We sell radio-controlled toys under our own brand and have them made under contract. We want to add a palm-sized hovercraft airboat with a camera in the nose, sold ready to run, which people can drive by its live picture.

1. Volume: 30,000 a year.
2. Size: no more than 220 mm long, 155 mm wide and 105 mm high. Mass ready to run: no more than 85 g.
3. It hovers over smooth, hard floors and calm fresh water. With the fans off on calm water it floats upright, and its electrics stay above the water.
4. It drives ahead and astern, turns on the spot, and reaches 20 km/h on a smooth floor.
5. One charge gives six minutes of ordinary driving.
6. It runs on the cell that we already sell with our chargers: one lithium polymer cell, 3.8 V, 500 mAh, 25C, 56 x 17.5 x 6.6 mm, with leads and a two-pin JST PH plug of 2.0 mm pitch. The user changes it by hand, without tools.
7. The picture goes live to our 5.8 GHz receivers. It shows mainly the room ahead, not the floor, and none of the craft's own bow.
8. Our 2.4 GHz handset controls it at 50 m in the open.
9. It survives a head-on run into a wall at full speed with nothing torn loose.
10. It is assembled by hand on a busy line. No lead plugged into the wrong place may start a fan unasked or damage a circuit.

# The design

**What 85 grams leaves for a hull**

I start with the mass, because a hovercraft carries all of it on air. Four small motors, the cell, camera, board, propellers, grilles and wire come to about 46 g. That leaves 39 g for the structure. A plastic shell loses at once: the hull's plan is about 250 cm², so bottom and top need at least 500 cm² of skin, and 500 x 0.08 cm x 1.05 g/cm³ is 42 g before there is a duct or a motor mount. It would also fill if holed. I choose bead foam, expanded polypropylene of about 42 g/L. The four foam pieces take about 0.69 litres, or 29 g, and the craft comes to 75 g. That foam floats by its own volume and gives in a crash.

At 30,000 a year the foam is moulded: beads are blown into a closed tool and fused by steam. This asks for draft, 2 degrees on most walls, for thick sections that beads can fill, and for pieces that leave the tool without side cores. It leaves small nozzle marks, which I put on the hull's rim, inside the hull and under the deck.

**The cushion**

A flexible skirt would climb thresholds, but it is one more piece to wear and to drag in the water, and the brief asks only for smooth floors and calm water. So the hull is rigid, 198 x 138 mm, with a flat bottom of about 115 cm². The weight, 0.075 x 9.81 = 0.74 N, needs 64 Pa there. A recess 2 mm deep spreads the air, and a land 3 mm wide seals round it.

Twelve slots of 13 x 4 mm feed the cushion. With draft they narrow to about 515 mm² in all. I expect 3.2 L/s, so the air passes them at 6.2 m/s and loses (6.2 / 0.7)² x 0.6 = 47 Pa. The fans must therefore hold about 110 Pa in the hull. The air leaves the cushion at about 10.3 m/s round a 0.41 m edge, so the gap is 0.0032 / (0.41 x 10.3 x 0.6) = 1.3 mm. That is little, and it is the price of having no skirt.

One lift fan could sit in the middle, but the cell wants the centre line, and a single fan's 1.1 mN m would turn the craft. Cancelling that takes 0.0011 / 0.0275 = 0.04 N of thrust difference, nearly a fifth of one thrust fan. Two lift fans of opposite hand, 52 mm apart, cancel each other and leave the centre free.

**Steering astern as well as ahead**

One thrust fan with a rudder steers only while air blows over the rudder, so it turns badly astern and not at all on the spot. Two reversible thrust fans, 55 mm apart, steer by their difference and need no servo or linkage.

All four fans use the same 8.5 x 20 mm coreless motor and a 40 mm propeller in a 44 mm throat. The motor gives 5 mN m stalled and 46,000 rpm free. At 36,000 rpm it has 5 x (1 - 36/46) = 1.1 mN m left, which is what I expect the propeller to need, so no gearing is called for. The shaft turns in the motor's own bushes. I count on 0.22 N from each fan, to be tested. At 20 km/h the craft presents some 90 cm², so drag is about 0.6 x 5.6² x 0.009 = 0.17 N, against 0.44 N standing still and perhaps 0.25 N at that speed.

The propellers are injection moulded in PA6 nylon, two of each hand, and pressed on plain shafts. Each can is pushed into a foam socket of 8.2 mm and glued. Three channels along it let the fan's air cool the can. The lift motors stand on pylons moulded with the hull, and the thrust motors lie in bosses on three struts each, in one twin duct block. The mouths of the thrust ducts begin 41.5 mm up and the deck's top is at 50 mm, so the deck falls in a ramp to 37 mm to keep the intakes open.

For the crash I take 27 km/h, the most this thrust might give, and 9 mm of crushed bow: 7.5² / (2 x 0.009) = 3,100 m/s² on average. A round bow resists more the deeper it is crushed, so the peak is about twice that, 6,200 m/s². On a 5.1 g motor that is 32 N. Some 250 mm² of glue at 0.2 MPa holds 50 N.

**A deck that lifts past a lens**

The cell stands on edge between two foam rails. Their slot is 6.1 mm wide at its floor for a 6.6 mm cell, so it grips. To reach it the user lifts the deck, which sits in a recess in the hull's rim. Clips in soft foam would wear, and a child could pick magnets out and swallow them, so four pairs of die-cut hook-and-loop pads, 12 x 6 mm, hold it. I count on 0.03 MPa from them, or 288 x 0.03 = 9 N, and the air under the deck pushes 110 Pa x 0.011 m² = 1.2 N. Whether they keep the deck on in a crash is to be tested.

A finger could reach the lift fans through their open inlets, so a grille moulded in PA6 is glued into each. Its gaps are 5 mm wide, and the blades turn 4 mm below it. A hard push could still bend it onto the hub, 1.2 mm below, so its stiffness is to be tested. The air passes it at 1.4 m/s and loses only (1.4 / 0.7)² x 0.6 = 2.4 Pa.

The lens sits 47 mm up and looks 15 degrees upward. Seen from it straight ahead, the bow lies at least 36 degrees below the horizontal, or 51 below the lens's axis. A camera fixed in the deck would tie a lead to a piece that comes off, so it lies in a block of its own, glued into the bow, and the deck's nose is notched to lift past it with 0.2 mm to spare.

**Leads that must not be swapped**

The control board is FR4, 30 mm square, on a foam tape pad behind the cell. It carries the radio, gyro and controller, a switch for each lift motor and a bridge for each thrust motor. Its wire aerial is a quarter wave, 31 mm.

The camera's supply is always live, so a motor plugged in there would start at once. A socket of another make, JST ZH, would not do: a thrust plug's nose enters its mouth, and the contacts then sit only 0.13 mm off each post. The camera's lead is therefore soldered to the board, on the bench, as the iron would melt the hull. The motors' leads have two kinds of bought connector: three-pole PicoBlade for lift and two-pole for thrust. The lift plug's nose is 4.6 mm wide, too wide for the thrust mouths. A thrust plug forced into a lift socket meets the empty middle pole.

The thrust leads run in open grooves behind the lower struts and out under the block's foot. The lift leads leave through slits in the pylons. The camera's lead follows the starboard wall round the fan.

For assembly, the hull's hook pads and the cell's plate go in first. Each propeller is pressed on before its motor goes into the foam, with the can on an anvil, since foam can't bear the pressing force. Then come the lift motors, the board with the camera block on its lead, the finished duct block, motor plugs, cell and deck. The glue is a flexible contact cement that peels for repair.

**Against the list**

1. Volume: met; every made piece has a process that suits 30,000 a year.
2. Size: met, with 198 x 138 x 93 mm against 220 x 155 x 105. Mass: 75 g as modelled, which leaves 10 g for the thrust grilles, switch, new plug and wider stop and plate called for below; to be weighed.
3. Hover: to be tested on floor and water; I expect 1.3 mm, so coarse joints between tiles will scuff. Floating: I expect 6 mm of draught, under a 7 mm inner floor, with the cell and the lowest leads at 12 mm. To be tested. It stays upright: on the flat's 87 mm alone the metacentre lies 87² / (12 x 6) = 105 mm up, the centre of mass only about 33.
4. Speed, reverse and turning: to be tested. The thrust line runs about 35 mm above the centre of mass, so full thrust shifts the load 0.44 x 35 / 0.74 = 21 mm forward and dips the raked bow onto the floor. The controller, not the driver, has to ease off, at a limit found by test. It must leave the 0.17 N that 20 km/h takes, which still shifts the load 0.17 x 35 / 0.74 = 8 mm.
5. Run time: 0.5 Ah / 4.7 A = 6.4 minutes if the whole charge is usable. With a tenth left in the cell it is 5.7, a miss, so the controller holds ordinary driving to 0.45 / 0.1 = 4.5 A. To be tested.
6. Cell: met for fit and change by hand (a 58 mm slot for its 56, under a deck that lifts off without tools), missed for the plug. It bears 12.5 A and full power takes 6.3 A. Its plug, though, is rated at 2 A and carries 4.5 A cruising. That is a burn risk, so cell and craft need a plug rated for at least 6.3 A, its heating measured, and the chargers an adapter. Cells that you have already sold won't plug in.
7. Picture: to be tested. The bow stays out of it if the module sees less than 51 degrees below its axis. With the craft level the horizon lies 15 degrees below the middle, so the room fills more than half. The channels have to be matched to your receivers.
8. Control at 50 m: to be tested, once the firmware speaks your handset's protocol.
9. Crash: missed by estimate at the cell's stop, the rest to be tested. The motors' glue has about 1.6 times in hand by estimate. The duct block's isn't shown: it carries two motors high above its seat, and that tipping load has to be worked out. The cell pushes 0.0125 x 6,200 = 78 N, which would dent the end of its slot, about 50 mm² of foam. Such foam bears about 0.2 MPa, so the push needs 78 / 0.2 = 390 mm² with nothing in hand. A plate die-cut from 1 mm PET, as wide as the rails and as tall as the cell, spreads it over 18 x 17.5 = 315 mm² of a raised foam stop. That is a miss: stop and plate must be at least 23 mm wide.
10. Plugs: met. The camera's live supply has no socket that a motor's plug could enter, and a motor's plug of the wrong kind is blocked or closes no circuit. Port and starboard leads of one kind still interchange harmlessly, and running the motors one at a time finds it.

Two weak spots lie outside the list. The thrust fans have no grilles, so a finger can reach their blades from ahead and astern. Both ends of each duct need one. At the intakes there is no room for it yet: the hubs reach the ducts' mouths, and the deck lifts past close ahead of them, so the fans' place in the ducts has to be worked out first. A switch must also stop all fans while the deck is off; its kind and place are still to be chosen. Speed, hover and run time must be tested with all grilles on. The motors have no seals, so a capsize wets them; whether they survive it, and whether the board needs a coating, is to be tested.

The model that follows doesn't have the thrust grilles, the deck's switch, the cell's new plug, the wider stop and plate or the controller's firmware. All five hold up its release, and so does the limit on thrust, which trials must set first. The cell's new plug needs your consent.

design.py (build123d, millimetres) builds the pieces and their assembly, and ends with product, the parts list, where each made piece names the folder of its shop programs. Its other words: bodies: what moves as one, the first standing still; joins: how the copies of a body hold; joints: a tree, each at 0 in the pose drawn; cables: drawn only; order: each copy with the way it comes from, and how far; show: about six seconds of the product at work; yearly: how many are made in a year; spec: the ratings, loads, sizes and flows of such a product; drives: what moves each axis; tools: tool points with their payload; balances: it walks, flies, swims or balances. Part 1 of 2:

FILE: design.py
"""Palm-sized foam hovercraft with two lift fans, two thrust fans and a video camera. The bow points to -y; port is +x."""

import math
from collections import namedtuple
from functools import cache

from build123d import *


SIDES = (-1, 1)  # starboard, port
FOAM_DRAFT = 2
FOAM_GAP = 0.2  # between foam pieces that part
ON_BASE = (Align.CENTER, Align.CENTER, Align.MIN)

# Hull, outside
HULL_L, HULL_W = 198, 138
BOW_Y = -95
STERN_Y = BOW_Y + HULL_L
RIM_Z, SEAM_Z = 35.5, 25
BILGE_W, RIM_W = 25, 13.5  # how far the bilge and the rim curve in from the seam
SEAM_STEP, HULL_SECTIONS = 0.3, 7
END_RAKE = 1.15  # the bilge curves in so much further at bow and stern
BOW_R, BOW_SHOULDER_R, STERN_R = 76, 54, 32
PANEL_LAND, PANEL_DEPTH, PANEL_SLOPE = 3, 2, 45  # cushion recess in the bottom, and the land that seals it all round
PANEL_FADE_Y = (-62, -41)  # the recess runs out toward the bow
SLOT_L, SLOT_W = 13, 4  # air slots
FRONT_SLOT_X, FRONT_SLOT_Y = (15, 35.5), -30.5
MID_SLOT = (19, 9)
REAR_SLOT_X, REAR_SLOT_Y, REAR_SLOT_PITCH, REAR_SLOTS = 25, 46, 20, 3
VENT_R, VENT_PIP_D, VENT_PIP_DEPTH = 1.3, 0.8, 0.3  # marks of the steam nozzles
RIM_VENTS = ((52.5, 37), (52.5, 12), (52.5, -35), (51, -49), (43.5, -62), (35, -70.5), (25.5, -76), (15.5, -79.3), (5, -80), (42, 83), (14, 85))  # on the port side
LEDGE_VENTS = ((21, 38.5), (47.4, 18), (47.4, -35), (42, -54), (18.5, -68))
BAR_VENT_X, RAIL_VENT_X, RAIL_VENT_Y = (12, 21, 30), 6.1, (-33, -23, -13)
FILL_D, HULL_FILL_Y = 7, 84.5  # mark of the gun that blows the beads in

# Hull, inside
FLOOR_Z, LEDGE_Z, LEDGE_W = 7, 30.5, 3.5
PLENUM_Y, PLENUM_R = (-58, 31), 5
PLENUM_BOW_R = 20
NECK_W = 61
AFT_W, AFT_Y = 72, (44, 73)
PYLON_TOP, PYLON_D, PYLON_FOOT_D = 32, 17, 21
FIN_W, FIN_L, FIN_FRONT_Z, FIN_BACK_Z = 7, 48, 17, 13
LEAD_WELL_D, LEAD_WELL_Z, LEAD_SLIT_W, LEAD_SLIT_TURN = 6.5, 12, 2.6, 40
RAIL_Z, RAIL_W, RAIL_Y = 20, 18, (-60, 9)
BAR_W, BAR_Y = 68, (-47, -38.5)
PEDESTAL_Z, PEDESTAL_W = 18, 16
POST_X, POST_Y = (17.5, 24.5), (34, 43)
STEP_X, STEP_Y, STEP_Z = (33, 47), (6, 20), 22
INNER_R = 1.5

# Deck
DECK_Z, DECK_W = 50, 98
NOSE_Y, NOSE_FLAT, NOSE_R, NOSE_SHOULDER_R = -78, 1, 60, 34
DECK_LEAN = 19
WING_Y, WING_SLOPE, WING_BLEND = -49.5, 25, 4
RAMP_Y, RAMP_END_Z, RAMP_R = 8, 37, 30
LIFT_X, LIFT_Y = 26, -16
RING_R, RING_LEAN, RING_BLEND = 28.2, 4.5, 2
INLET_D, INLET_LIP_R = 44, 2
GRILLE_Z, GRILLE_H, GRILLE_BAR, GRILLE_GAP, GRILLE_RINGS = 46, 1.8, 0.8, 5, 3  # keeps fingers off a lift fan, whose hub ends 1.2 below
EDGE_R = 0.8
HOOD_Z, HOOD_TOP_W, HOOD_LEAN, HOOD_Y, HOOD_SLOPE = 55, 31.2, 8, (-55, -41), 38
BROW_FOOT_W, BROW_FOOT_Z, BROW_Z, BROW_R, BROW_SET_BACK, BROW_EDGE_R, BROW_BLEND = 24, 43.5, 44.6, 10, 1.6, 1.5, 1.5
RIB_X, RIB_PITCH, RIBS, RIB_W, RIB_H, RIB_Y = 30, 3, 7, 1.5, 1, (-48.6, -40.6)
TRAY_X, TRAY_Y, TRAY_W, TRAY_L, TRAY_DEPTH = 24, 32, 30, 7, 1  # recesses in the ramp
GRIP_W, GRIP_Y = 10, (-39.5, -31)  # recess behind the hood
DECK_WALL = 4.5
SPINE_W, SPINE_Y, SPINE_Z, TRANSOM_Y = 9, 9, 34, 33.5
COLLAR_W, SKIRT_W, POCKETS_W, WING_POCKET_Y = 5.5, 6.5, 84, -57
DECK_VENTS = ((45.5, 32), (45.5, 21), (50.3, -6), (51.2, -21), (45.5, -40), (0, -16), (0, -31))
POCKET_VENTS = ((11, 26), (33, 26), (22, 21), (11, 15), (33, 16), (13, -48), (24, -50), (34, -48))
SPINE_VENT_Y, TRANSOM_VENTS, TRANSOM_VENT_PITCH, VENT_RING_D = (14, 25), 5, 13.5, 6
DECK_FILL_Y, FILL_RING_D = 1, 11
BAY_W, BAY_Y, BAY_Z, BAY_WALL = 18, (-61, -45), 49.5, 3.5  # room for the camera's boards; its roof follows the hood

# Camera and its block
LENS_Y, LENS_Z, CAMERA_TILT = -71, 47, 15
LENS_D, LENS_L, LENS_GLASS_D, LENS_PUPIL_D = 10.4, 3.5, 9, 4.6
LENS_GLASS_T = 1.5
BARREL_D, BARREL_L = 8.4, 12
HOLDER_L, HOLDER_R = 1.2, 2
CAMERA_BOARD_W, CAMERA_BOARD_H, CAMERA_BOARD_T, CAMERA_BOARD_DROP = 14, 12, 1, 1.5
SENSOR_DEPTH = BARREL_L + HOLDER_L + CAMERA_BOARD_T
STACK_GAP, STACK_W, SENDER_CHIP_W = 2, 10, 6
BLOCK_W, BLOCK_Y, BLOCK_Z = 26, -62, 25.5
BLOCK_SEAM = FOAM_GAP  # the nose parts round the block, so that the deck lifts past the lens

# Duct block
DUCT_Y, DUCT_L = 44, 33
DUCT_END = DUCT_Y + DUCT_L
THRUST_X, THRUST_Z = 27.5, 65.5
DUCT_R, DUCT_BORE, DUCT_LIP_R, SADDLE_R = 27.5, 44, 2.8, 3.3
DUCT_DRAFT = 1
DUCT_LEAN = 3  # the block leans back, about its front edge at the rim
DUCT_SEAT_Z, FOOT_W, FOOT_Z = 34, 80, 28.5
BOSS_D, BOSS_Y = 18, 57.5
STRUTS, STRUT_W, STRUT_BLEND, STRUT_NOSE_R = 3, 5.5, 3, 2.2
THROAT_Y = BOSS_Y + 3  # widest line of the struts
GROOVE_W, GROOVE_DEPTH = 2.8, 2.6  # for the motor leads
CAP_D = 15

# Motors, 8.5 x 20 coreless
MOTOR_D, MOTOR_L, MOTOR_NOSE_D, MOTOR_NOSE_H = 8.5, 20, 3, 0.5
SHAFT_D, SHAFT_OUT, SHAFT_IN = 1, 5, 17
SOCKET_D, SOCKET_LEAD_IN = 8.2, 0.8
FLUTES, FLUTE_W, FLUTE_R = 3, 3, 5.5  # let the fan's air pass along the can, which its 1.5 W then warm by about 45 K
LIFT_MOTOR_Z = 35.5
THRUST_MOTOR_Y = 53.3

# Propellers
PROP_D, BLADES = 40, 4
HUB_D, HUB_H, DOME_H, HUB_WALL, HUB_DRAFT = 10, 8.5, 3.8, 1.1, 0.5
HUB_BOSS_D, HUB_BORE, HUB_LEAD_IN = 3, 0.96, 0.3  # a press fit on the plain 1 mm shaft, which stays tight when the nylon swells
HUB_VENT_D = 0.6
PROP_GAP = 0.8  # hub to motor face
HUB_BORE_DEPTH = SHAFT_OUT - PROP_GAP  # the shaft's end stops on the bore's floor
BLADE_CAMBER = 0.04
# The aerofoil, from its round nose to a trailing edge of 0.2: share of the chord, and share of the thickness there
AEROFOIL = ((1, 0), (0.98, 0.55), (0.94, 0.85), (0.85, 0.98), (0.7, 1), (0.45, 1), (0.25, 0.98), (0.12, 0.84), (0.05, 0.58), (0, 0.3))
# radius, trailing and leading edge across the blade, their heights (a pitch of 22), and the blade's thickness
BLADE_ROWS = ((2, -2, 2.8, 0.8, 4.8, 1), (4, -2, 4.5, 0.8, 5.2, 1), (6.5, -1.9, 5.4, 1.3, 5.2, 0.9), (9.5, -1.8, 5.7, 2, 4.8, 0.8),
              (14, -1.9, 4.9, 2.7, 4.4, 0.7), (17, -2.1, 3.9, 3, 4.2, 0.65), (20.4, -2.4, 2.5, 3.2, 4, 0.65))

# Hook-and-loop pads, which hold the deck: 288 mm2 at 0.03 MPa pull 9 N, against 1.2 N of air
CATCH_L, CATCH_W, CATCH_T, CATCH_R, CATCH_PLAY = 12, 6, 1.2, 1, 0.5
CATCH_SINK = CATCH_T  # into hull and deck, so that hooks and loops meet at the parting
CATCH_SPOTS = ((28.5, -64.5, 35), (40, 38.5, 0))  # x, y, turn on the port side

# Cell and its plugs
CELL_L, CELL_T, CELL_H, CELL_HEAD = 56, 6.6, 17.5, 7
CELL_Y, CELL_Z = -23, 12  # clear of the camera's boards, and above the water that enters afloat
CELL_SLOT_W, CELL_END_PLAY = 6.1, 1
PLATE_T, PLATE_LEAN, PLATE_ROOM = 1, 1, 3.5  # the plate ahead of the cell spreads its push in a crash; it leans with the draft of the foam stop
PLATE_Y = CELL_Y - CELL_L / 2 - CELL_END_PLAY - PLATE_T
STOP_Z = CELL_Z + CELL_H + 0.5
PH_PITCH, PH_PLUG_W, PH_PLUG_T, PH_PLUG_L, PH_IN = 2, 4.7, 3.3, 6.85, 5  # JST PH
PH_FLANGE_W, PH_FLANGE_T = 5.8, 4.5  # JST PHR-2
PH_WALL, PH_SOCKET_L = 0.6, 10
KEY_H, PLUG_GRIP = 0.3, 0.02
PH_X, PH_Y = -38.5, 9.5

# Control board
BOARD_W, BOARD_T, BOARD_CORNER, BOARD_Y, BOARD_TURN = 30, 0.8, 3, 29, 45
PAD_W, PAD_T = 14, 2
BOARD_Z = PEDESTAL_Z + PAD_T
# Thrust and lift motors each have a plug of their own, so that no lead works in a socket of another kind; the camera's lead is soldered
Connector = namedtuple("Connector", "poles pitch width thickness height wall floor pin_d pin_l hole_d pin_offset plug_h")
PICO_2 = Connector(poles=2, pitch=1.25, width=4.25, thickness=3.2, height=4.2, wall=0.45, floor=1.2, pin_d=0.35, pin_l=2.3, hole_d=0.5, pin_offset=0.45, plug_h=3.95)  # Molex PicoBlade 53047
PICO_3 = PICO_2._replace(poles=3, width=PICO_2.width + PICO_2.pitch)  # its middle pole stays empty: a two-pole plug closes no circuit in it
CONNECTORS = {"starboard lift": PICO_3, "port lift": PICO_3, "starboard thrust": PICO_2, "port thrust": PICO_2}
PLUG_FLANGE_H = 0.7
SOCKET_OUT, LIFT_SOCKET_ALONG, THRUST_SOCKET_ALONG = 12.2, -7.25, 2
# middle of each socket's pins on the board, and its turn
SOCKETS = {"starboard lift": (-SOCKET_OUT, LIFT_SOCKET_ALONG, 90), "port lift": (LIFT_SOCKET_ALONG, -SOCKET_OUT, 180),
           "starboard thrust": (THRUST_SOCKET_ALONG, SOCKET_OUT, 0), "port thrust": (SOCKET_OUT, THRUST_SOCKET_ALONG, 270)}
SUPPLY_HOLES, SUPPLY_HOLE_D = ((-12, 7.5), (-11.6, 11.6)), 1.1  # plus, minus
AERIAL_HOLE, AERIAL_HOLE_D = (10, -12.6), 0.6
CAMERA_HOLES = ((-12, -0.25), (-12, -1.75))  # plus, minus; as wide as the aerial's

# Wires
LEAD_D, LEAD_BEND = 0.7, 2.9  # 28 AWG
SUPPLY_D, SUPPLY_BEND = 1.3, 5.4  # 22 AWG
AERIAL_D, WHIP_D, WHIP_BEND = 0.5, 1.1, 4
TWIST_PITCH, WIRE_STEP = 16, 1.5
LEAD_ARCH_Z, CAMERA_ARCH_Z, CELL_LEAD_Z = 29.3, 29.7, 27
# corners of each lead's way; those of the motors on the port side
LIFT_LEAD_WAY = ((14, 12, 15), (12.5, 14, LEAD_ARCH_Z))
THRUST_LEAD_WAY = ((THRUST_X, 42, 24), (THRUST_X, 30.5, 24), (19, 31.5, 26.5), (12.5, 35.5, LEAD_ARCH_Z))
CAMERA_LEAD_WAY = ((-9, -50, 26), (-30, -52, 26), (-41.5, -42, 26), (-42, -30, 26), (-46, -16, 25), (-41, -6, 21), (-30, 4, 21.5), (-21, 17, 21.5), (-16, 20, CAMERA_ARCH_Z))
WHIP_WAY = ((-14, -46.5, 30), (-24, -44, RAIL_Z + WHIP_D), (-33, -42, RAIL_Z + WHIP_D))
CELL_LEAD_WAY = ((-14, 10, 26), (-26, 1.5, 26))
AERIAL_END = (40, 14, STEP_Z + AERIAL_D)  # a quarter wave, 31 mm, from its foot
SENDER_PADS = ((-6, -5, 5), (-6, 2, 4.5))  # supply and aerial, both to starboard of the cell's slot: x, y, and how far the wire runs straight
PIGTAIL_REACH = (5.8, 8.2)

CAMERA_PLANE = Plane((0, LENS_Y, LENS_Z), x_dir=(1, 0, 0), z_dir=(0, -math.cos(math.radians(CAMERA_TILT)), math.sin(math.radians(CAMERA_TILT))))
LIFT_AXES = [(side * LIFT_X, LIFT_Y) for side in SIDES]
CATCH_PLACES = [Location((side * x, y, LEDGE_Z), (0, 0, side * turn)) for x, y, turn in CATCH_SPOTS for side in SIDES]
HULL_VENTS = ((RIM_VENTS, RIM_Z), (LEDGE_VENTS, LEDGE_Z), ([*[(x, sum(BAR_Y) / 2) for x in BAR_VENT_X], *[(RAIL_VENT_X, y) for y in RAIL_VENT_Y]], RAIL_Z))
HULL_FILL, DECK_FILL = (0, HULL_FILL_Y, RIM_Z), (0, DECK_FILL_Y, LEDGE_Z)
LIFT_SEAT_Z = LIFT_MOTOR_Z - MOTOR_L
THRUST_SEAT_Y = THRUST_MOTOR_Y + MOTOR_L
DECK_END = DUCT_Y - 1.5 * FOAM_GAP
DUCT_PLACE = Location((0, DUCT_Y, RIM_Z), (-DUCT_LEAN, 0, 0)) * Pos(0, -DUCT_Y, -RIM_Z)


def tan(degrees):
    return math.tan(math.radians(degrees))


def middle(span):
    return (span[0] + span[1]) / 2


def length(span):
    return span[1] - span[0]


def level(z):
    return Plane.XY.offset(z)


def station(y):
    """The plane across the craft at y; its normal points to the bow."""
    return Plane.XZ.offset(-y)


def boat_plan(width, front, back, front_r, shoulder_r, back_r=0):
    """A plan with a round front, two shoulders and straight sides."""
    half = width / 2
    corner = front + front_r - math.sqrt(front_r**2 - half**2)
    with BuildSketch() as plan:
        with BuildLine():
            ThreePointArc((-half, corner), (0, front), (half, corner))
            Polyline((half, corner), (half, back), (-half, back), (-half, corner))
        make_face()
        fillet(plan.vertices().group_by(Axis.Y)[0], shoulder_r)
        if back_r:
            fillet(plan.vertices().group_by(Axis.Y)[-1], back_r)
    return plan.sketch


def patch(x_span, y_span, radius):
    """A rectangle with round corners."""
    with BuildSketch() as outline:
        with Locations((middle(x_span), middle(y_span))):
            RectangleRounded(abs(length(x_span)), length(y_span), radius)
    return outline.sketch


def across(width):
    return -width / 2, width / 2


def drafted(outline, start, end, draft=FOAM_DRAFT):
    """An outline drawn from height start to height end, narrowing on its way (widening, if draft is negative)."""
    with BuildPart() as prism:
        for face in outline.faces():
            extrude(Pos(0, 0, start) * face, amount=abs(end - start), dir=(0, 0, math.copysign(1, end - start)), taper=draft)
    return prism.part


def standing(outline, top, edge=EDGE_R):
    """A drafted wall or post on the hull's floor, with that outline at its top."""
    foot = FLOOR_Z - 1
    with BuildPart() as post:
        add(drafted(offset(outline, (top - foot) * tan(FOAM_DRAFT)), foot, top))
        fillet(post.edges().group_by(Axis.Z)[-1], edge)
    return post.part


def side_profile(points, width, blends=()):
    """A body of that width whose side view runs through points (y, z); blends: (index of a corner, radius)."""
    with BuildPart() as body:
        with BuildSketch(Plane.YZ) as view:
            Polygon(*points, align=None)
            for index, radius in blends:
                fillet(view.vertices().sort_by_distance((*points[index], 0))[0], radius)
        extrude(amount=width / 2, both=True)
    return body.part


def motor_socket(depth):
    """Push-fit socket for a motor can, with a lead-in; its mouth lies on z = 0."""
    r = SOCKET_D / 2
    with BuildPart() as socket:
        with BuildSketch(Plane.XZ):
            Polygon((0, -depth), (r, -depth), (r, -SOCKET_LEAD_IN), (r + SOCKET_LEAD_IN + 1, 1), (0, 1), align=None)
        revolve(axis=Axis.Z)
    return socket.part


def flute(depth):
    """A channel beside a motor's can, from the socket's mouth on z = 0 down to that depth; it points along +y."""
    return drafted(patch(across(FLUTE_W), (0, FLUTE_R), 0.8), 0.1, -depth, 1)


def catch_pocket(way):
    """A shallow recess for a hook or loop pad."""
    return drafted(patch(across(CATCH_L + CATCH_PLAY), across(CATCH_W + CATCH_PLAY), CATCH_R), 0, way * CATCH_SINK)


def both_sides(spots):
    """Those points of the port side, and their twins to starboard."""
    return [(side * x, y) for x, y in spots for side in (SIDES if x else (1,))]


def vent_marks(spots, height):
    """The seven pips that a steam nozzle leaves at each spot, on a face at that height: a number, or a function of y."""
    pips = [Vector(spot) + pip for spot in spots for pip in (Vector(), *(place.position for place in PolarLocations(VENT_R, 6)))]
    with BuildPart() as marks:
        with Locations(*[(pip.X, pip.Y, height(pip.Y) if callable(height) else height) for pip in pips]):
            Cylinder(VENT_PIP_D / 2, 2 * VENT_PIP_DEPTH)
    return marks.part


def ring_mark(diameter):
    """The groove that the rim of a nozzle or fill gun leaves."""
    with BuildPart() as mark:
        Cylinder(diameter / 2, 2 * VENT_PIP_DEPTH)
        Cylinder(diameter / 2 - VENT_PIP_D / 2, 2 * VENT_PIP_DEPTH, mode=Mode.SUBTRACT)
    return mark.part


def deck_plan(grow=0.0, back=DECK_END):
    return boat_plan(DECK_W + 2 * grow, NOSE_Y - grow, back, NOSE_R + grow, NOSE_SHOULDER_R + grow)


def deck_spigot(grow, bottom):
    """What of the deck lies below the rim; grown, it is the hull's recess."""
    with BuildPart() as spigot:
        add(drafted(deck_plan(grow, DECK_END + grow), RIM_Z, bottom))
        split(bisect_by=Plane((0, NOSE_Y + NOSE_FLAT - grow, RIM_Z), z_dir=(0, 1, tan(FOAM_DRAFT))))
        with Locations(*[(x, y, bottom) for x, y in LIFT_AXES]):
            Cone(RING_R + grow - (RIM_Z - bottom) * tan(FOAM_DRAFT), RING_R + grow, RIM_Z - bottom, rotation=(0, 0, -90), align=ON_BASE)
    return spigot.part


def block_room(grow):
    """The camera block's sides and back, widest at the rim; grown, it is the pocket in the hull."""
    outline = patch(across(BLOCK_W + 2 * grow), (NOSE_Y - 10, BLOCK_Y + grow), INNER_R + grow)
    with BuildPart() as room:
        add(drafted(outline, RIM_Z, BLOCK_Z))
        add(drafted(outline, RIM_Z, HOOD_Z))
    return room.part


def hull_plan(inset, rake):
    """The hull's outline, drawn in by inset all round and rake times as far at bow and stern."""
    return boat_plan(HULL_W - 2 * inset, BOW_Y + rake * inset, STERN_Y - rake * inset, BOW_R - inset, BOW_SHOULDER_R - inset, STERN_R - inset)


def cushion():
    """The recess in the flat of the bottom. The flat's middle lies within 1 mm of the centre of mass."""
    outline = offset(hull_plan(SEAM_STEP + BILGE_W, END_RAKE), -PANEL_LAND)
    start, full = PANEL_FADE_Y
    view = [(start - length(PANEL_FADE_Y), -PANEL_DEPTH), (STERN_Y, -PANEL_DEPTH), (STERN_Y, PANEL_DEPTH), (full, PANEL_DEPTH)]
    with BuildPart() as recess:
        add(drafted(outline, 0, PANEL_DEPTH + 0.5, PANEL_SLOPE))
        add(side_profile(view, HULL_W), mode=Mode.INTERSECT)
    return recess.part


def hull_half(height, curve_in, rake, step):
    """The hull from its seam to that height: quarter ellipses that curve in all round, and rake times as far at the ends."""
    with BuildPart() as half:
        for k in range(HULL_SECTIONS):
            angle = math.radians(90 * k / (HULL_SECTIONS - 1))
            inset = step + curve_in * (1 - math.cos(angle))
            with BuildSketch(level(SEAM_Z + (height - SEAM_Z) * math.sin(angle))):
                add(hull_plan(inset, rake))
        loft()
    return half.part


def make_hull():
    with BuildPart() as hull:
        # Bilge and rim, which meet at the seam, and the cushion's recess
        add(hull_half(0, BILGE_W, END_RAKE, SEAM_STEP))
        add(hull_half(RIM_Z, RIM_W, 1, 0))
        add(cushion(), mode=Mode.SUBTRACT)

        # Recess for the deck, and the plenum under it
        add(deck_spigot(FOAM_GAP, LEDGE_Z), mode=Mode.SUBTRACT)
        add(plenum(), mode=Mode.SUBTRACT)

        # Pylons of the lift motors, with a fin fore and aft
        for x, y in LIFT_AXES:
            add(Pos(x, y) * pylon())

        # Rails of the cell, cross bar, board pedestal, posts and side steps
        add(standing(patch(across(RAIL_W), RAIL_Y, INNER_R), RAIL_Z))
        add(standing(patch(across(BAR_W), BAR_Y, INNER_R), RAIL_Z))
        add(standing(patch(across(RAIL_W), (RAIL_Y[0], PLATE_Y + PLATE_ROOM / 2), INNER_R), STOP_Z))  # stop ahead of the cell's plate
        add(Location((0, BOARD_Y, 0), (0, 0, BOARD_TURN)) * standing(patch(across(PEDESTAL_W), across(PEDESTAL_W), INNER_R), PEDESTAL_Z))
        for side in SIDES:
            add(standing(patch([side * x for x in POST_X], POST_Y, INNER_R), LEDGE_Z))
            add(standing(patch([side * x for x in STEP_X], STEP_Y, INNER_R), STEP_Z))
        cell_slot = patch(across(CELL_SLOT_W), (CELL_Y - CELL_L / 2 - CELL_END_PLAY, CELL_Y + CELL_L / 2 + CELL_END_PLAY), 1)
        add(drafted(cell_slot, CELL_Z, RAIL_Z + 0.1, -1), mode=Mode.SUBTRACT)
        add(drafted(cell_slot, RAIL_Z - SOCKET_LEAD_IN, RAIL_Z + 0.1, -45), mode=Mode.SUBTRACT)
        add(drafted(patch(across(RAIL_W + 4), (PLATE_Y, PLATE_Y + PLATE_ROOM), 0.5), CELL_Z, LEDGE_Z, -PLATE_LEAN), mode=Mode.SUBTRACT)

        # Seats of the duct block, which slope with its draft, and of the camera block
        for width, z in ((4 * DUCT_R, DUCT_SEAT_Z), (FOOT_W, FOOT_Z)):
            seat = patch(across(width + 2 * FOAM_GAP), (-FOAM_GAP, DUCT_L + FOAM_GAP), FOAM_GAP)
            add(DUCT_PLACE * Location((0, DUCT_Y, z), (DUCT_DRAFT, 0, 0)) * drafted(seat, 0, RIM_Z - z + 3, -2 * FOAM_DRAFT), mode=Mode.SUBTRACT)
        add(block_room(FOAM_GAP) & deck_spigot(FOAM_GAP, BLOCK_Z), mode=Mode.SUBTRACT)

        # Air slots
        with BuildSketch(mode=Mode.PRIVATE) as slots:
            for side in SIDES:
                with Locations(*[(side * x, FRONT_SLOT_Y) for x in FRONT_SLOT_X], (side * MID_SLOT[0], MID_SLOT[1])):
                    SlotOverall(SLOT_L, SLOT_W, rotation=90)
                with Locations((side * REAR_SLOT_X, REAR_SLOT_Y)), GridLocations(0, REAR_SLOT_PITCH, 1, REAR_SLOTS):
                    SlotOverall(SLOT_L, SLOT_W)
        add(drafted(slots.sketch, FLOOR_Z + 0.5, 0), mode=Mode.SUBTRACT)

        # Motor sockets, recesses of the hook pads and the marks of the steam nozzles
        for side in SIDES:
            add(Pos(side * LIFT_X, LIFT_Y) * lead_way(side), mode=Mode.SUBTRACT)
        with Locations(*CATCH_PLACES):
            add(catch_pocket(-1), mode=Mode.SUBTRACT)
        add([vent_marks(both_sides(spots), z) for spots, z in HULL_VENTS], mode=Mode.SUBTRACT)
        with Locations(HULL_FILL):
            add(ring_mark(FILL_D + 1), mode=Mode.SUBTRACT)
    return hull.part


def plenum():
    """The air room in the hull: two fan wells in a tub, a neck past the board, and a room under the ducts."""
    with BuildSketch() as tub:
        add(patch(across(DECK_W - 2 * LEDGE_W), (0, PLENUM_Y[1]), PLENUM_R))
        add(patch(across(DECK_W - 2 * LEDGE_W), (PLENUM_Y[0], PLENUM_Y[1] - PLENUM_R), PLENUM_BOW_R))
    with BuildPart() as room:
        add(drafted(tub.sketch, LEDGE_Z, FLOOR_Z))
        with Locations(*[(x, y, FLOOR_Z) for x, y in LIFT_AXES]):
            Cone(RING_R - LEDGE_W - (LEDGE_Z - FLOOR_Z) * tan(FOAM_DRAFT), RING_R - LEDGE_W, LEDGE_Z - FLOOR_Z, rotation=(0, 0, 90), align=ON_BASE)
        add(drafted(patch(across(NECK_W), (0, middle(AFT_Y)), PLENUM_R), LEDGE_Z, FLOOR_Z))
        add(drafted(patch(across(AFT_W), AFT_Y, PLENUM_R), LEDGE_Z, FLOOR_Z))
    return room.part


@cache
def pylon():
    foot = FLOOR_Z - 1
    with BuildPart() as post:
        with Locations((0, 0, foot)):
            Cone(PYLON_FOOT_D / 2, PYLON_D / 2, PYLON_TOP - foot, align=ON_BASE)
        fillet(post.edges().group_by(Axis.Z)[-1], EDGE_R)
        fin = drafted(patch(across(FIN_W), across(FIN_L), INNER_R), foot, PYLON_TOP)
        reach, root, top = FIN_L / 2 + 1, PYLON_D / 2 - 1, PYLON_TOP - 1
        add(fin & side_profile([(-reach, 0), (reach, 0), (reach, FIN_BACK_Z), (root, top), (-root, top), (-reach, FIN_FRONT_Z)], PYLON_D))
    return post.part


def lead_way(side):
    """The motor's socket, the well under it, the slit for its leads and two flutes, about the axis of a lift fan."""
    with BuildPart() as way:
        with Locations((0, 0, PYLON_TOP)):
            add(motor_socket(PYLON_TOP - LIFT_SEAT_Z))
            with PolarLocations(0, FLUTES - 1, side * LEAD_SLIT_TURN + 360 / FLUTES, 360 * (FLUTES - 1) / FLUTES):
                add(flute(PYLON_TOP - LEAD_WELL_Z - 0.5))
        with Locations((0, 0, LEAD_WELL_Z)):
            Cone(LEAD_WELL_D / 2 - 0.2, LEAD_WELL_D / 2, LIFT_SEAT_Z - LEAD_WELL_Z, align=ON_BASE)
        add(Rot(0, 0, side * LEAD_SLIT_TURN) * drafted(patch(across(LEAD_SLIT_W), (0, PYLON_FOOT_D / 2 + 1), 0.5), LEAD_WELL_Z, PYLON_TOP + 1, -1))
    return way.part


def leaning_nose(top, back=DECK_END):
    """The deck's leaning wall, from the rim up to that height."""
    with BuildPart() as nose:
        add(drafted(deck_plan(0, DUCT_END), RIM_Z, top, DECK_LEAN))
        split(bisect_by=Plane((0, NOSE_Y + NOSE_FLAT, RIM_Z), z_dir=(0, 1, -tan(DECK_LEAN))))
        split(bisect_by=Plane((0, back, RIM_Z), z_dir=(0, -1, -tan(FOAM_DRAFT))))
    return nose.part


def above(shape, z):
    return shape.edges().filter_by(lambda edge: edge.bounding_box().min.Z > z)


def creases(shape, edges):
    """Those edges at which two faces meet at an angle."""
    turn = lambda edge, faces: faces[0].normal_at(edge @ 0.5).get_angle(faces[1].normal_at(edge @ 0.5))
    return [edge for edge in edges if len(faces := [f for f in shape.faces() if edge in f.edges()]) == 2 and turn(edge, faces) > 10]


def valleys(shape):
    """The creases that are hollow."""
    def hollow(edge):
        first, second = (face.normal_at(edge @ 0.5) for face in shape.faces() if edge in face.edges())
        return shape.is_inside(edge @ 0.5 + (first - second).normalized() * 0.05)
    return [edge for edge in creases(shape, shape.edges()) if hollow(edge)]


@cache
def deck_skin():
    """The outside of deck and camera block as one solid."""
    tip = NOSE_Y - 1
    view = [(tip, LEDGE_Z), (DUCT_Y, LEDGE_Z), (DUCT_Y, RAMP_END_Z), (RAMP_Y, DECK_Z), (WING_Y, DECK_Z), (tip, DECK_Z - (WING_Y - tip) * tan(WING_SLOPE))]
    top = side_profile(view, HULL_W, [(3, RAMP_R), (4, WING_BLEND)])
    with BuildPart() as wings:
        add(leaning_nose(DECK_Z + 1))
        with Locations(*[(x, y, RIM_Z) for x, y in LIFT_AXES]):
            Cone(RING_R, RING_R - (DECK_Z + 1 - RIM_Z) * tan(RING_LEAN), DECK_Z + 1 - RIM_Z, rotation=(0, 0, -90), align=ON_BASE)
        fillet(valleys(wings.part), RING_BLEND)
        add(top, mode=Mode.INTERSECT)
        fillet(creases(wings.part, above(wings.part, RIM_Z + 0.5)), EDGE_R)

    with BuildPart() as hood:
        add(leaning_nose(HOOD_Z + 1, HOOD_Y[1] + 1))
        foot = HOOD_TOP_W / 2 + (HOOD_Z - LEDGE_Z) * tan(HOOD_LEAN)
        with BuildSketch(station(0)):
            Polygon((-foot, LEDGE_Z), (foot, LEDGE_Z), (HOOD_TOP_W / 2, HOOD_Z), (-HOOD_TOP_W / 2, HOOD_Z), align=None)
        extrude(amount=HULL_L / 2, mode=Mode.INTERSECT)
        view = [(tip, LEDGE_Z), (0, LEDGE_Z), (0, HOOD_Z + 1), (HOOD_Y[0] + 1 / tan(HOOD_SLOPE), HOOD_Z + 1), (tip, HOOD_Z - (HOOD_Y[0] - tip) * tan(HOOD_SLOPE))]
        add(side_profile(view, HULL_W), mode=Mode.INTERSECT)
        fillet(creases(hood.part, above(hood.part, RIM_Z + 0.5).filter_by(lambda edge: edge.bounding_box().max.Y > HOOD_Y[0] - 1)), EDGE_R)

    # The brow over the lens: a bell-shaped face square to the lens, drawn back into the hood
    with BuildPart() as brow:
        drop = BROW_Z - BROW_FOOT_Z
        flank = math.atan2(drop, BROW_FOOT_W / 2) + math.asin(BROW_R / math.hypot(drop, BROW_FOOT_W / 2))
        touch = (BROW_R * math.sin(flank), BROW_R * math.cos(flank))
        skirt = (BROW_FOOT_W / 2 + 2 / math.tan(flank), -drop - 2)
        with BuildSketch(station(LENS_Y - 5)):
            with BuildLine():
                ThreePointArc((touch[0], BROW_Z + touch[1]), (0, BROW_Z + BROW_R), (-touch[0], BROW_Z + touch[1]))
                Polyline(*[(x, BROW_Z + z) for x, z in ((-touch[0], touch[1]), (-skirt[0], skirt[1]), skirt, touch)])
            make_face()
        extrude(amount=HOOD_Y[0] - LENS_Y + 6, dir=(0, 1, 0))
        split(bisect_by=CAMERA_PLANE.offset(-BROW_SET_BACK), keep=Keep.BOTTOM)
        fillet(brow.faces().sort_by(Axis.Y)[0].edges().filter_by(lambda edge: edge.center().Z > BROW_FOOT_Z), BROW_EDGE_R)

    with BuildPart() as skin:
        add([hood.part, brow.part])
        fillet(valleys(skin.part), BROW_BLEND)
        add([wings.part, deck_spigot(0, LEDGE_Z)])
    return skin.part


def lens_bore(diameter, start, end):
    """A cylinder on the camera's axis, between two depths behind the lens's face."""
    with BuildPart() as bore:
        with BuildSketch(CAMERA_PLANE.offset(-start)):
            Circle(diameter / 2)
        extrude(amount=start - end)
    return bore.part


def under_lens(rise):
    """The plane through the camera's axis on which deck and camera block part."""
    return Plane(CAMERA_PLANE.origin + CAMERA_PLANE.y_dir * rise, z_dir=CAMERA_PLANE.y_dir)


def pocket_roof(y):
    """The height of the roof of the deck's pockets, one wall under its top."""
    ramp = (y - RAMP_Y) * (DECK_Z - RAMP_END_Z) / (DUCT_Y - RAMP_Y)
    return DECK_Z - DECK_WALL - max(0, ramp, (WING_Y - y) * tan(WING_SLOPE))


def deck_hollows():
    """All that the deck's underside is cored out by: pockets, the camera's bay and the notch for its block."""
    collar = INLET_D / 2 + COLLAR_W
    with BuildSketch() as pockets:
        add(deck_plan(-SKIRT_W, TRANSOM_Y))
        add(patch(across(POCKETS_W), (WING_POCKET_Y, DUCT_Y), INNER_R), mode=Mode.INTERSECT)
        Rectangle(SPINE_W, HULL_L, mode=Mode.SUBTRACT)
        with Locations(*LIFT_AXES):
            Circle(collar, mode=Mode.SUBTRACT)
        fillet(pockets.vertices().filter_by(lambda v: round(v.Y, 2) in (WING_POCKET_Y, TRANSOM_Y) or min(math.dist((v.X, v.Y), axis) for axis in LIFT_AXES) < collar + 0.01), 1)
    roof = [(NOSE_Y, 0), (DUCT_Y, 0), *[(y, pocket_roof(y)) for y in (DUCT_Y, RAMP_Y, WING_Y, NOSE_Y)]]
    spine = drafted(patch(across(SPINE_W + 4 * INNER_R), (SPINE_Y, TRANSOM_Y), INNER_R), LEDGE_Z - 1, SPINE_Z)
    with BuildPart() as bay:
        add(drafted(patch(across(BAY_W), BAY_Y, INNER_R), LEDGE_Z - 1, BAY_Z))
        split(bisect_by=Plane((0, HOOD_Y[0], HOOD_Z), z_dir=(0, -tan(HOOD_SLOPE), 1)).offset(-BAY_WALL), keep=Keep.BOTTOM)
    with BuildPart() as notch:
        add(drafted(patch(across(BLOCK_W + 2 * BLOCK_SEAM + 2 * (RIM_Z - LEDGE_Z) * tan(FOAM_DRAFT)), (NOSE_Y - 5, BAY_Y[0] + 1), 0.5), LEDGE_Z, HOOD_Z))
        split(bisect_by=under_lens(BLOCK_SEAM), keep=Keep.BOTTOM)
        add(lens_bore(LENS_D + 2 * FOAM_GAP, -3, LENS_L + 0.5))
        add(lens_bore(LENS_D + 4 * FOAM_GAP, LENS_L, SENSOR_DEPTH))  # clears the corners of the lens holder
    return [*(drafted(pockets.sketch, LEDGE_Z - 1, DECK_Z) & side_profile(roof, HULL_W)).solids(), spine, bay.part, notch.part]


def inlet():
    """A lift fan's inlet: narrowest at the rim's height, with a round lip."""
    r = INLET_D / 2
    flare = (DECK_Z - RIM_Z) * tan(1)
    with BuildPart() as bore:
        with BuildSketch(Plane.XZ) as section:
            Polygon((0, LEDGE_Z - 1), (r + (RIM_Z - LEDGE_Z + 1) * tan(FOAM_DRAFT), LEDGE_Z - 1), (r, RIM_Z), (r + flare, DECK_Z), (r + flare + INLET_LIP_R + 0.1, DECK_Z + 0.2), (0, DECK_Z + 0.2), align=None)
            fillet(section.vertices().sort_by_distance((r + flare, DECK_Z, 0))[0], INLET_LIP_R)
        revolve(axis=Axis.Z)
    return bore.part


def transom_vents():
    return [(k * TRANSOM_VENT_PITCH, middle((TRANSOM_Y, DECK_END))) for k in range((TRANSOM_VENTS + 1) // 2)]


def deck_vents():
    """The steam nozzles of the deck's port side, and the height of the face that each group lies on."""
    return ([*DECK_VENTS, *transom_vents()], LEDGE_Z), ([(0, y) for y in SPINE_VENT_Y], SPINE_Z), (POCKET_VENTS, pocket_roof)


def make_deck():
    ramp = math.degrees(math.atan2(DECK_Z - RAMP_END_Z, DUCT_Y - RAMP_Y))
    with BuildPart() as deck:
        add(deck_skin())
        with Locations(*LIFT_AXES):
            add(inlet(), mode=Mode.SUBTRACT)

        # Seven ribs on each wing
        with BuildPart(mode=Mode.PRIVATE) as rib:
            with BuildSketch(level(DECK_Z - 0.2)):
                SlotOverall(length(RIB_Y), RIB_W + 0.2, rotation=90)
            extrude(amount=RIB_H + 0.2, taper=10)
            fillet(rib.edges().group_by(Axis.Z)[-1], RIB_W / 3)
        with Locations(*[(side * RIB_X, middle(RIB_Y)) for side in SIDES]), GridLocations(RIB_PITCH, 0, RIBS, 1):
            add(rib.part)

        # Shallow recesses in the ramp and behind the hood
        tray = drafted(patch(across(TRAY_W), across(TRAY_L), 0.5), -TRAY_DEPTH, 1, -ramp - 8)
        with Locations(*[Location((side * TRAY_X, TRAY_Y, DECK_Z - (TRAY_Y - RAMP_Y) * tan(ramp)), (-ramp, 0, 0)) for side in SIDES]):
            add(tray, mode=Mode.SUBTRACT)
        add(drafted(patch(across(GRIP_W), GRIP_Y, 0.5), DECK_Z - TRAY_DEPTH, DECK_Z + 0.1, -20), mode=Mode.SUBTRACT)

        add(deck_hollows(), mode=Mode.SUBTRACT)
        with Locations(*CATCH_PLACES):
            add(catch_pocket(1), mode=Mode.SUBTRACT)

        # Marks of the steam nozzles and of the fill gun on the underside
        add([vent_marks(both_sides(spots), z) for spots, z in deck_vents()], mode=Mode.SUBTRACT)
        with Locations(*[(x, y, LEDGE_Z) for x, y in both_sides(transom_vents())]):
            add(ring_mark(VENT_RING_D), mode=Mode.SUBTRACT)
        with Locations(DECK_FILL):
            add([ring_mark(FILL_D + 1), ring_mark(FILL_RING_D)], mode=Mode.SUBTRACT)
    return deck.part


def make_camera_block():
    with BuildPart() as block:
        add([deck_skin(), deck_spigot(0, BLOCK_Z)])
        add(block_room(0), mode=Mode.INTERSECT)
        split(bisect_by=under_lens(0), keep=Keep.BOTTOM)
        add([lens_bore(LENS_D, -3, LENS_L), lens_bore(BARREL_D, LENS_L, BARREL_L)], mode=Mode.SUBTRACT)
    return block.part


def duct_bore():
    """A thrust duct about the y axis: a round lip, a throat at the struts, and an exit that widens."""
    r = DUCT_BORE / 2
    front, back = r + (THROAT_Y - DUCT_Y) * tan(DUCT_DRAFT), r + (DUCT_END - THROAT_Y) * tan(DUCT_DRAFT)
    with BuildPart() as bore:
        with BuildSketch() as section:
            Polygon((0, DUCT_Y - 0.2), (front + DUCT_LIP_R + 0.1, DUCT_Y - 0.2), (front, DUCT_Y), (r, THROAT_Y), (back, DUCT_END), (back + 1.3, DUCT_END + 0.1), (0, DUCT_END + 0.1), align=None)
            fillet(section.vertices().sort_by_distance((front, DUCT_Y, 0))[0], DUCT_LIP_R)
            fillet(section.vertices().sort_by_distance((back, DUCT_END, 0))[0], 1.2)
        revolve(axis=Axis.Y)
    return bore.part


def spider():
    """The motor's boss and its three struts, about the y axis; their rim lies inside the duct's wall."""
    back = DUCT_END - GROOVE_DEPTH
    rim = DUCT_BORE / 2 + 0.5
    with BuildSketch() as windows:
        Circle(rim)
        Circle(BOSS_D / 2, mode=Mode.SUBTRACT)
        with PolarLocations(rim / 2, STRUTS, -90):
            Rectangle(rim + 2, STRUT_W, mode=Mode.SUBTRACT)
        fillet(windows.vertices(), STRUT_BLEND)
    with BuildPart() as web:
        with Locations((0, 0, -back)):
            Cylinder(rim + STRUT_NOSE_R + 0.6, back - BOSS_Y, align=ON_BASE)
        add([drafted(windows.sketch, -THROAT_Y, 1 - BOSS_Y, -DUCT_DRAFT), drafted(windows.sketch, -THROAT_Y, -DUCT_END, -DUCT_DRAFT)], mode=Mode.SUBTRACT)
        for face, radius in ((-1, STRUT_NOSE_R), (0, 1)):
            fillet([edge for wire in web.faces().sort_by(Axis.Z)[face].inner_wires() for edge in wire.edges()], radius)
        with Locations((0, 0, -DUCT_END)):
            Cone(CAP_D / 2 - 1, CAP_D / 2, GROOVE_DEPTH, align=ON_BASE)
        fillet(web.edges().group_by(Axis.Z)[0], 1)
    return Rot(90, 0, 0) * web.part


def duct_outline():
    with BuildSketch() as outline:
        with Locations(*[(side * THRUST_X, THRUST_Z) for side in SIDES]):
            Circle(DUCT_R)
        with Locations((0, DUCT_SEAT_Z)):
            Rectangle(2 * (THRUST_X + DUCT_R), THRUST_Z - DUCT_SEAT_Z, align=(Align.CENTER, Align.MIN))
        with Locations((0, FOOT_Z)):
            Rectangle(FOOT_W, DUCT_SEAT_Z - FOOT_Z, align=(Align.CENTER, Align.MIN))
        saddle_z = THRUST_Z + math.sqrt((DUCT_R + SADDLE_R) ** 2 - THRUST_X**2)
        touch = [SADDLE_R / (DUCT_R + SADDLE_R) * v for v in (THRUST_X, THRUST_Z - saddle_z)]
        Polygon((-touch[0], saddle_z + touch[1]), (-THRUST_X, THRUST_Z - 1), (THRUST_X, THRUST_Z - 1), (touch[0], saddle_z + touch[1]), align=None)
        with Locations((0, saddle_z)):
            Circle(SADDLE_R, mode=Mode.SUBTRACT)
    return outline.sketch


def duct_lead_way():
    """The motor's socket, with a flute in line with each strut that opens astern, and the well that passes its plug.
    A groove takes its leads down behind the lower strut and forward under the foot."""
    with BuildPart() as way:
        with Locations(Location((0, BOSS_Y, THRUST_Z), (90, 0, 0))):
            add(motor_socket(THRUST_SEAT_Y - BOSS_Y))
            with PolarLocations(0, FLUTES, 180):
                add(flute(THRUST_SEAT_Y - BOSS_Y))
        with Locations(Location((0, DUCT_END + 1, THRUST_Z), (-90, 0, 0))), PolarLocations(0, FLUTES):
            add(drafted(patch(across(FLUTE_W + 0.4), (0, CAP_D / 2 + 0.5), 0.5), 0, THRUST_SEAT_Y - DUCT_END - 1))
        with Locations(Location((0, THRUST_SEAT_Y, THRUST_Z), (-90, 0, 0))):
            Cone(LEAD_WELL_D / 2, LEAD_WELL_D / 2 + 0.2, DUCT_END + 1 - THRUST_SEAT_Y, align=ON_BASE)
        down = patch(across(GROOVE_W), (FOOT_Z - 2, THRUST_Z), 0.5)
        add(Rot(90, 0, 0) * drafted(down, GROOVE_DEPTH - DUCT_END, -DUCT_END - 1, -FOAM_DRAFT))
        under = patch(across(GROOVE_W), (FOOT_Z - 2, FOOT_Z + GROOVE_DEPTH), 0.5)
        add(Rot(90, 0, 0) * drafted(under, 1 - DUCT_Y, -DUCT_END - 1, -DUCT_DRAFT))
    return way.part


def make_duct_block():
    with BuildPart() as block:
        extrude(station(DUCT_Y) * duct_outline(), amount=DUCT_L, dir=(0, 1, 0), taper=DUCT_DRAFT)
        arch = lambda edge: edge.center().Z > DUCT_SEAT_Z + 2
        fillet(block.faces().sort_by(Axis.Y)[-1].edges().filter_by(arch), 2 * EDGE_R)
        fillet(block.faces().sort_by(Axis.Y)[0].edges().filter_by(arch), EDGE_R)
        with Locations(*[(side * THRUST_X, 0, THRUST_Z) for side in SIDES]):
            add(duct_bore(), mode=Mode.SUBTRACT)
            add(spider())
        with Locations(*[(side * THRUST_X, 0, 0) for side in SIDES]):
            add(duct_lead_way(), mode=Mode.SUBTRACT)
    return block.part


def camber_line(row, share):
    """A point of a blade's middle surface; share runs from 0 at the trailing edge to 1 at the leading edge."""
    r, trail, lead, low, high, _ = row
    return Vector(r, trail + (lead - trail) * share, low + (high - low) * share + 4 * BLADE_CAMBER * (lead - trail) * share * (1 - share))


def blade_section(row):
    """An aerofoil about the camber line: round in front, and tapering to its trailing edge."""
    _, trail, lead, low, high, thickness = row
    steep = math.hypot(1, (high - low) / (lead - trail))
    points = []
    for way, stations in ((-1, AEROFOIL[:0:-1]), (1, AEROFOIL)):
        points += [camber_line(row, share) + Vector(0, 0, way * steep * thickness * part / 2) for share, part in stations]
    return Face(Wire([Edge.make_spline(points), Edge.make_line(points[-1], points[0])]))


def hub_hollow():
    """The ring that is cored out between the hub's skirt and its boss."""
    inner, boss, top = HUB_D / 2 - HUB_WALL, HUB_BOSS_D / 2, HUB_H - 1.6 * HUB_WALL
    with BuildPart() as hollow:
        with BuildSketch(Plane.XZ):
            with BuildLine():
                Polyline((boss + 0.15, top), (boss, 0), (inner, 0), (inner - 0.15, HUB_H - DOME_H))
                RadiusArc((inner - 0.15, HUB_H - DOME_H), (boss + 0.15, top), -3)
            make_face()
        revolve(axis=Axis.Z)
    return hollow.part


def hub_bore():
    """The shaft's seat: a lead-in, a bore with a floor to stop on, and a vent up through the dome."""
    with BuildPart() as bore:
        Cylinder(HUB_BORE / 2, HUB_BORE_DEPTH, align=ON_BASE)
        Cone(HUB_BORE / 2 + HUB_LEAD_IN, HUB_BORE / 2, HUB_LEAD_IN, align=ON_BASE)
        Cylinder(HUB_VENT_D / 2, HUB_H, align=ON_BASE)
    return bore.part


def make_propeller_ccw():
    """Turns anticlockwise, seen on its dome."""
    with BuildPart() as blade:
        loft([blade_section(row) for row in BLADE_ROWS])
        Cylinder(PROP_D / 2, HUB_H, rotation=(0, 0, 180), align=ON_BASE, mode=Mode.INTERSECT)
    shoulder = HUB_D / 2 - (HUB_H - DOME_H) * tan(HUB_DRAFT)
    with BuildPart() as propeller:
        with BuildSketch(Plane.XZ):
            Polygon((0, 0), (HUB_D / 2, 0), (shoulder, HUB_H - DOME_H), (0, HUB_H - DOME_H), align=None)
            with Locations((0, HUB_H - DOME_H)):
                Ellipse(shoulder, DOME_H)
            split(bisect_by=Plane.YZ)
        revolve(axis=Axis.Z)
        with PolarLocations(0, BLADES):
            add(blade.part)
        add([hub_hollow(), hub_bore()], mode=Mode.SUBTRACT)
    return propeller.part


def make_propeller_cw():
    with BuildPart() as propeller:
        add(make_propeller_ccw())
        mirror(about=Plane.XZ, mode=Mode.REPLACE)
    return propeller.part


def make_control_board():
    with BuildPart() as board:
        with BuildSketch() as outline:
            Rectangle(BOARD_W, BOARD_W)
            chamfer(outline.vertices(), BOARD_CORNER)
            for name, (x, y, turn) in SOCKETS.items():
                kind = CONNECTORS[name]
                with Locations(Location((x, y, 0), turn)), GridLocations(kind.pitch, 0, kind.poles, 1):
                    Circle(kind.hole_d / 2, mode=Mode.SUBTRACT)
            with Locations(*SUPPLY_HOLES):
                Circle(SUPPLY_HOLE_D / 2, mode=Mode.SUBTRACT)
            with Locations(AERIAL_HOLE, *CAMERA_HOLES):
                Circle(AERIAL_HOLE_D / 2, mode=Mode.SUBTRACT)
        extrude(amount=BOARD_T)
    return board.part


def make_board_pad():
    with BuildPart() as pad:
        with BuildSketch():
            RectangleRounded(PAD_W, PAD_W, INNER_R)
        extrude(amount=PAD_T)
    return pad.part

def make_motor_can():
    """The front face lies on z = 0."""
    with BuildPart() as can:
        with Locations((0, 0, -MOTOR_L)):
            Cylinder(MOTOR_D / 2, MOTOR_L, align=ON_BASE)
        fillet(can.edges().filter_by(GeomType.CIRCLE), 0.4)
        Cylinder(MOTOR_NOSE_D / 2, MOTOR_NOSE_H, align=ON_BASE)  # front sintered bush
        with PolarLocations(MOTOR_D * 0.3, 3, 90):
            Hole(0.35, 0.6)
        with Locations((0, 0, MOTOR_NOSE_H)):
            Hole(SHAFT_D / 2 + 0.03, SHAFT_IN + 1)
    return can.part


def make_motor_shaft():
    with BuildPart() as shaft:
        with Locations((0, 0, -SHAFT_IN)):
            Cylinder(SHAFT_D / 2, SHAFT_IN + SHAFT_OUT, align=ON_BASE)
        chamfer(shaft.edges().group_by(Axis.Z)[-1], 0.1)
    return shaft.part


def make_hook_pad():
    with BuildPart() as pad:
        with BuildSketch():
            RectangleRounded(CATCH_L, CATCH_W, CATCH_R)
        extrude(amount=CATCH_T)
    return pad.part


def make_loop_pad():
    return make_hook_pad()


def make_cell_plate():
    """Its front face lies on y = 0 and its foot on z = 0."""
    with BuildPart() as plate:
        with BuildSketch(station(0)):
            with Locations((0, CELL_H / 2)):
                RectangleRounded(RAIL_W, CELL_H, 1)
        extrude(amount=-PLATE_T)
    return plate.part


def make_lift_grille():
    """Rings and spokes that widen upward. The rim seats in the inlet's cone; the foot lies on z = 0."""
    lean = GRILLE_H * tan(1)
    rim = INLET_D / 2 + (GRILLE_Z - RIM_Z) * tan(1)
    with BuildPart() as grille:
        with BuildSketch(Plane.XZ):
            for k in range(GRILLE_RINGS):
                outer = rim - k * (GRILLE_BAR + GRILLE_GAP)
                inner = outer - GRILLE_BAR
                Polygon((inner, 0), (outer, 0), (outer + lean, GRILLE_H), (inner - lean, GRILLE_H), align=None)
            disc = inner - GRILLE_GAP
            Polygon((0, 0), (disc, 0), (disc + lean, GRILLE_H), (0, GRILLE_H), align=None)
        revolve(axis=Axis.Z)
        with PolarLocations(0, 3, 0, 180):
            add(drafted(patch(across(GRILLE_BAR), across(2 * rim - GRILLE_BAR), 0.2), 0, GRILLE_H, -1))
    return grille.part


def make_camera():
    """Lens barrel, holder and sensor board. The lens's face lies on z = 0 and looks along +z."""
    with BuildPart() as camera:
        with Locations((0, 0, -LENS_L)):
            Cylinder(LENS_D / 2, LENS_L, align=ON_BASE)
        chamfer(camera.edges().group_by(Axis.Z)[-1], 0.2)
        Hole(LENS_GLASS_D / 2, LENS_GLASS_T)
        with Locations((0, 0, -BARREL_L)):
            Cylinder(BARREL_D / 2, BARREL_L - LENS_L, align=ON_BASE)
        with BuildSketch(level(-BARREL_L)):
            RectangleRounded(BARREL_D + 0.4, BARREL_D + 0.4, HOLDER_R)
        extrude(amount=-HOLDER_L)
        with Locations((0, -CAMERA_BOARD_DROP, -SENSOR_DEPTH)):
            Box(CAMERA_BOARD_W, CAMERA_BOARD_H, CAMERA_BOARD_T, align=ON_BASE)
    return camera.part


def make_camera_lens():
    """The front element: a flat ring round a domed pupil."""
    with BuildPart() as lens:
        with BuildSketch(Plane.XZ):
            with BuildLine():
                rim, pupil, face = LENS_GLASS_D / 2, LENS_PUPIL_D / 2, -0.3
                Polyline((0, face), (0, -LENS_GLASS_T), (rim, -LENS_GLASS_T), (rim, face), (pupil + 0.3, face), (pupil, -0.8))
                TangentArc((0, face), (pupil, -0.8), tangent=(1, 0))
            make_face()
        revolve(axis=Axis.Z)
    return lens.part


def make_video_transmitter():
    """Stands behind the sensor board on two pin rows; in the camera's coordinates."""
    with BuildPart() as sender:
        with Locations((0, -CAMERA_BOARD_DROP, -SENSOR_DEPTH - STACK_GAP)):
            with GridLocations(STACK_W, 0, 2, 1):
                Box(1.3, CAMERA_BOARD_H / 2, STACK_GAP, align=ON_BASE)
            with Locations((0, 0, -CAMERA_BOARD_T)):
                Box(CAMERA_BOARD_W, CAMERA_BOARD_H, CAMERA_BOARD_T, align=ON_BASE)
            with Locations((0, 0, -2 * CAMERA_BOARD_T)):
                Box(SENDER_CHIP_W, SENDER_CHIP_W, CAMERA_BOARD_T, align=ON_BASE)
    return sender.part


def make_cell():
    """Stands on edge along y; its taped head is at +y."""
    with BuildPart() as cell:
        with BuildSketch(station(CELL_L / 2 - CELL_HEAD)):
            with Locations((0, CELL_H / 2)):
                RectangleRounded(CELL_T, CELL_H, 1.5)
        extrude(amount=CELL_L - CELL_HEAD)
        with BuildSketch(station(CELL_L / 2)):
            with Locations((0, CELL_H / 2)):
                RectangleRounded(CELL_T - 1, CELL_H - 0.6, 1.5)
        extrude(amount=CELL_HEAD)
        fillet(cell.faces().sort_by(Axis.Y)[0].edges() + cell.faces().sort_by(Axis.Y)[-1].edges(), 0.7)
    return cell.part


def keyed(width, thickness):
    """The section of a plug, with the rib that keys it."""
    with BuildSketch() as section:
        Rectangle(width, thickness)
        with Locations((0, thickness / 2)):
            Rectangle(width / 4, 2 * KEY_H)
    return section.sketch


def make_cell_plug():
    """JST PHR-2; its nose lies on z = 0 and the wires leave at the top."""
    with BuildPart() as plug:
        extrude(keyed(PH_PLUG_W, PH_PLUG_T), amount=PH_PLUG_L)
        chamfer(plug.edges().group_by(Axis.Z)[0], 0.2)
        with Locations((0, 0, PH_PLUG_L - 0.8)):
            Box(PH_FLANGE_W, PH_FLANGE_T, 0.8, align=ON_BASE)
    return plug.part


def make_cell_socket():
    """JST PH inline socket; the floor of its mouth lies on z = 0."""
    with BuildPart() as socket:
        with Locations((0, 0, PH_IN - PH_SOCKET_L)):
            Box(PH_PLUG_W + 2 * PH_WALL, PH_PLUG_T + 2 * PH_WALL, PH_SOCKET_L, align=ON_BASE)
        extrude(keyed(PH_PLUG_W - PLUG_GRIP, PH_PLUG_T - PLUG_GRIP), amount=PH_IN, mode=Mode.SUBTRACT)
    return socket.part


def upright_header(kind):
    """A socket on the board; the middle of its pins is the origin, on the board's top."""
    with BuildPart() as socket:
        with Locations((0, kind.pin_offset)):
            Box(kind.width, kind.thickness, kind.height, align=ON_BASE)
        mouth = keyed(kind.width - 2 * kind.wall - PLUG_GRIP, kind.thickness - 2 * kind.wall - PLUG_GRIP)
        extrude(Pos(0, kind.pin_offset, kind.floor) * mouth, amount=kind.height, mode=Mode.SUBTRACT)
        with Locations((0, 0, -kind.pin_l)), GridLocations(kind.pitch, 0, kind.poles, 1):
            Cylinder(kind.pin_d / 2, kind.pin_l, align=ON_BASE)
    return socket.part


def crimp_housing(kind):
    """A lead's plug; its nose lies on z = 0."""
    with BuildPart() as plug:
        extrude(keyed(kind.width - 2 * kind.wall, kind.thickness - 2 * kind.wall), amount=kind.plug_h)
        chamfer(plug.edges().group_by(Axis.Z)[0], 0.1)
        with Locations((0, 0, kind.plug_h - PLUG_FLANGE_H)):
            Box(kind.width, kind.thickness, PLUG_FLANGE_H, align=ON_BASE)
    return plug.part


def make_board_socket():
    """For a thrust motor."""
    return upright_header(PICO_2)


def make_lead_plug():
    """On a thrust motor's leads."""
    return crimp_housing(PICO_2)


def make_lift_socket():
    return upright_header(PICO_3)


def make_lift_plug():
    return crimp_housing(PICO_3)


# Places
LIFT_PLACES = [Location((x, y, LIFT_MOTOR_Z)) for x, y in LIFT_AXES]
THRUST_PLACES = [DUCT_PLACE * Location((side * THRUST_X, THRUST_MOTOR_Y, THRUST_Z), (90, 0, 0)) for side in SIDES]
ON_SHAFT = Pos(0, 0, PROP_GAP)
BOARD_PLACE = Location((0, BOARD_Y, BOARD_Z), (0, 0, BOARD_TURN))
SOCKET_PLACES = {name: BOARD_PLACE * Location((x, y, BOARD_T), turn) for name, (x, y, turn) in SOCKETS.items()}
PLUG_PLACES = {name: place * Pos(0, CONNECTORS[name].pin_offset, CONNECTORS[name].floor) for name, place in SOCKET_PLACES.items()}
CAMERA_PLACE = Location(CAMERA_PLANE)
PLATE_PLACE = Location((0, PLATE_Y, CELL_Z), (PLATE_LEAN, 0, 0))
PH_Z = STEP_Z + PH_PLUG_T / 2 + PH_WALL
PH_PLACE = Location((PH_X, PH_Y + PH_IN, PH_Z), (90, 0, 0))


def spot(place, x=0.0, y=0.0, z=0.0):
    return (place * Pos(x, y, z)).position


def cable(points, diameter, colour):
    """A cable through points that lie close together."""
    ways = [(b - a).normalized() for a, b in zip([points[0], *points], [*points[1:], points[-1]])]
    return {"d": diameter, "finish": colour, "through": [["hull", [round(v, 2) for v in p], [round(v, 3) for v in w]] for p, w in zip(points, ways)]}


def laid(corners, bend):
    """Points and headings along a way with round bends."""
    way = FilletPolyline(*corners, radius=bend).wire()
    count = round(way.length / WIRE_STEP)
    return [(way @ (k / count), way % (k / count)) for k in range(count + 1)]


def single(corners, bend, diameter, colour):
    return [cable([point for point, _ in laid(corners, bend)], diameter, colour)]
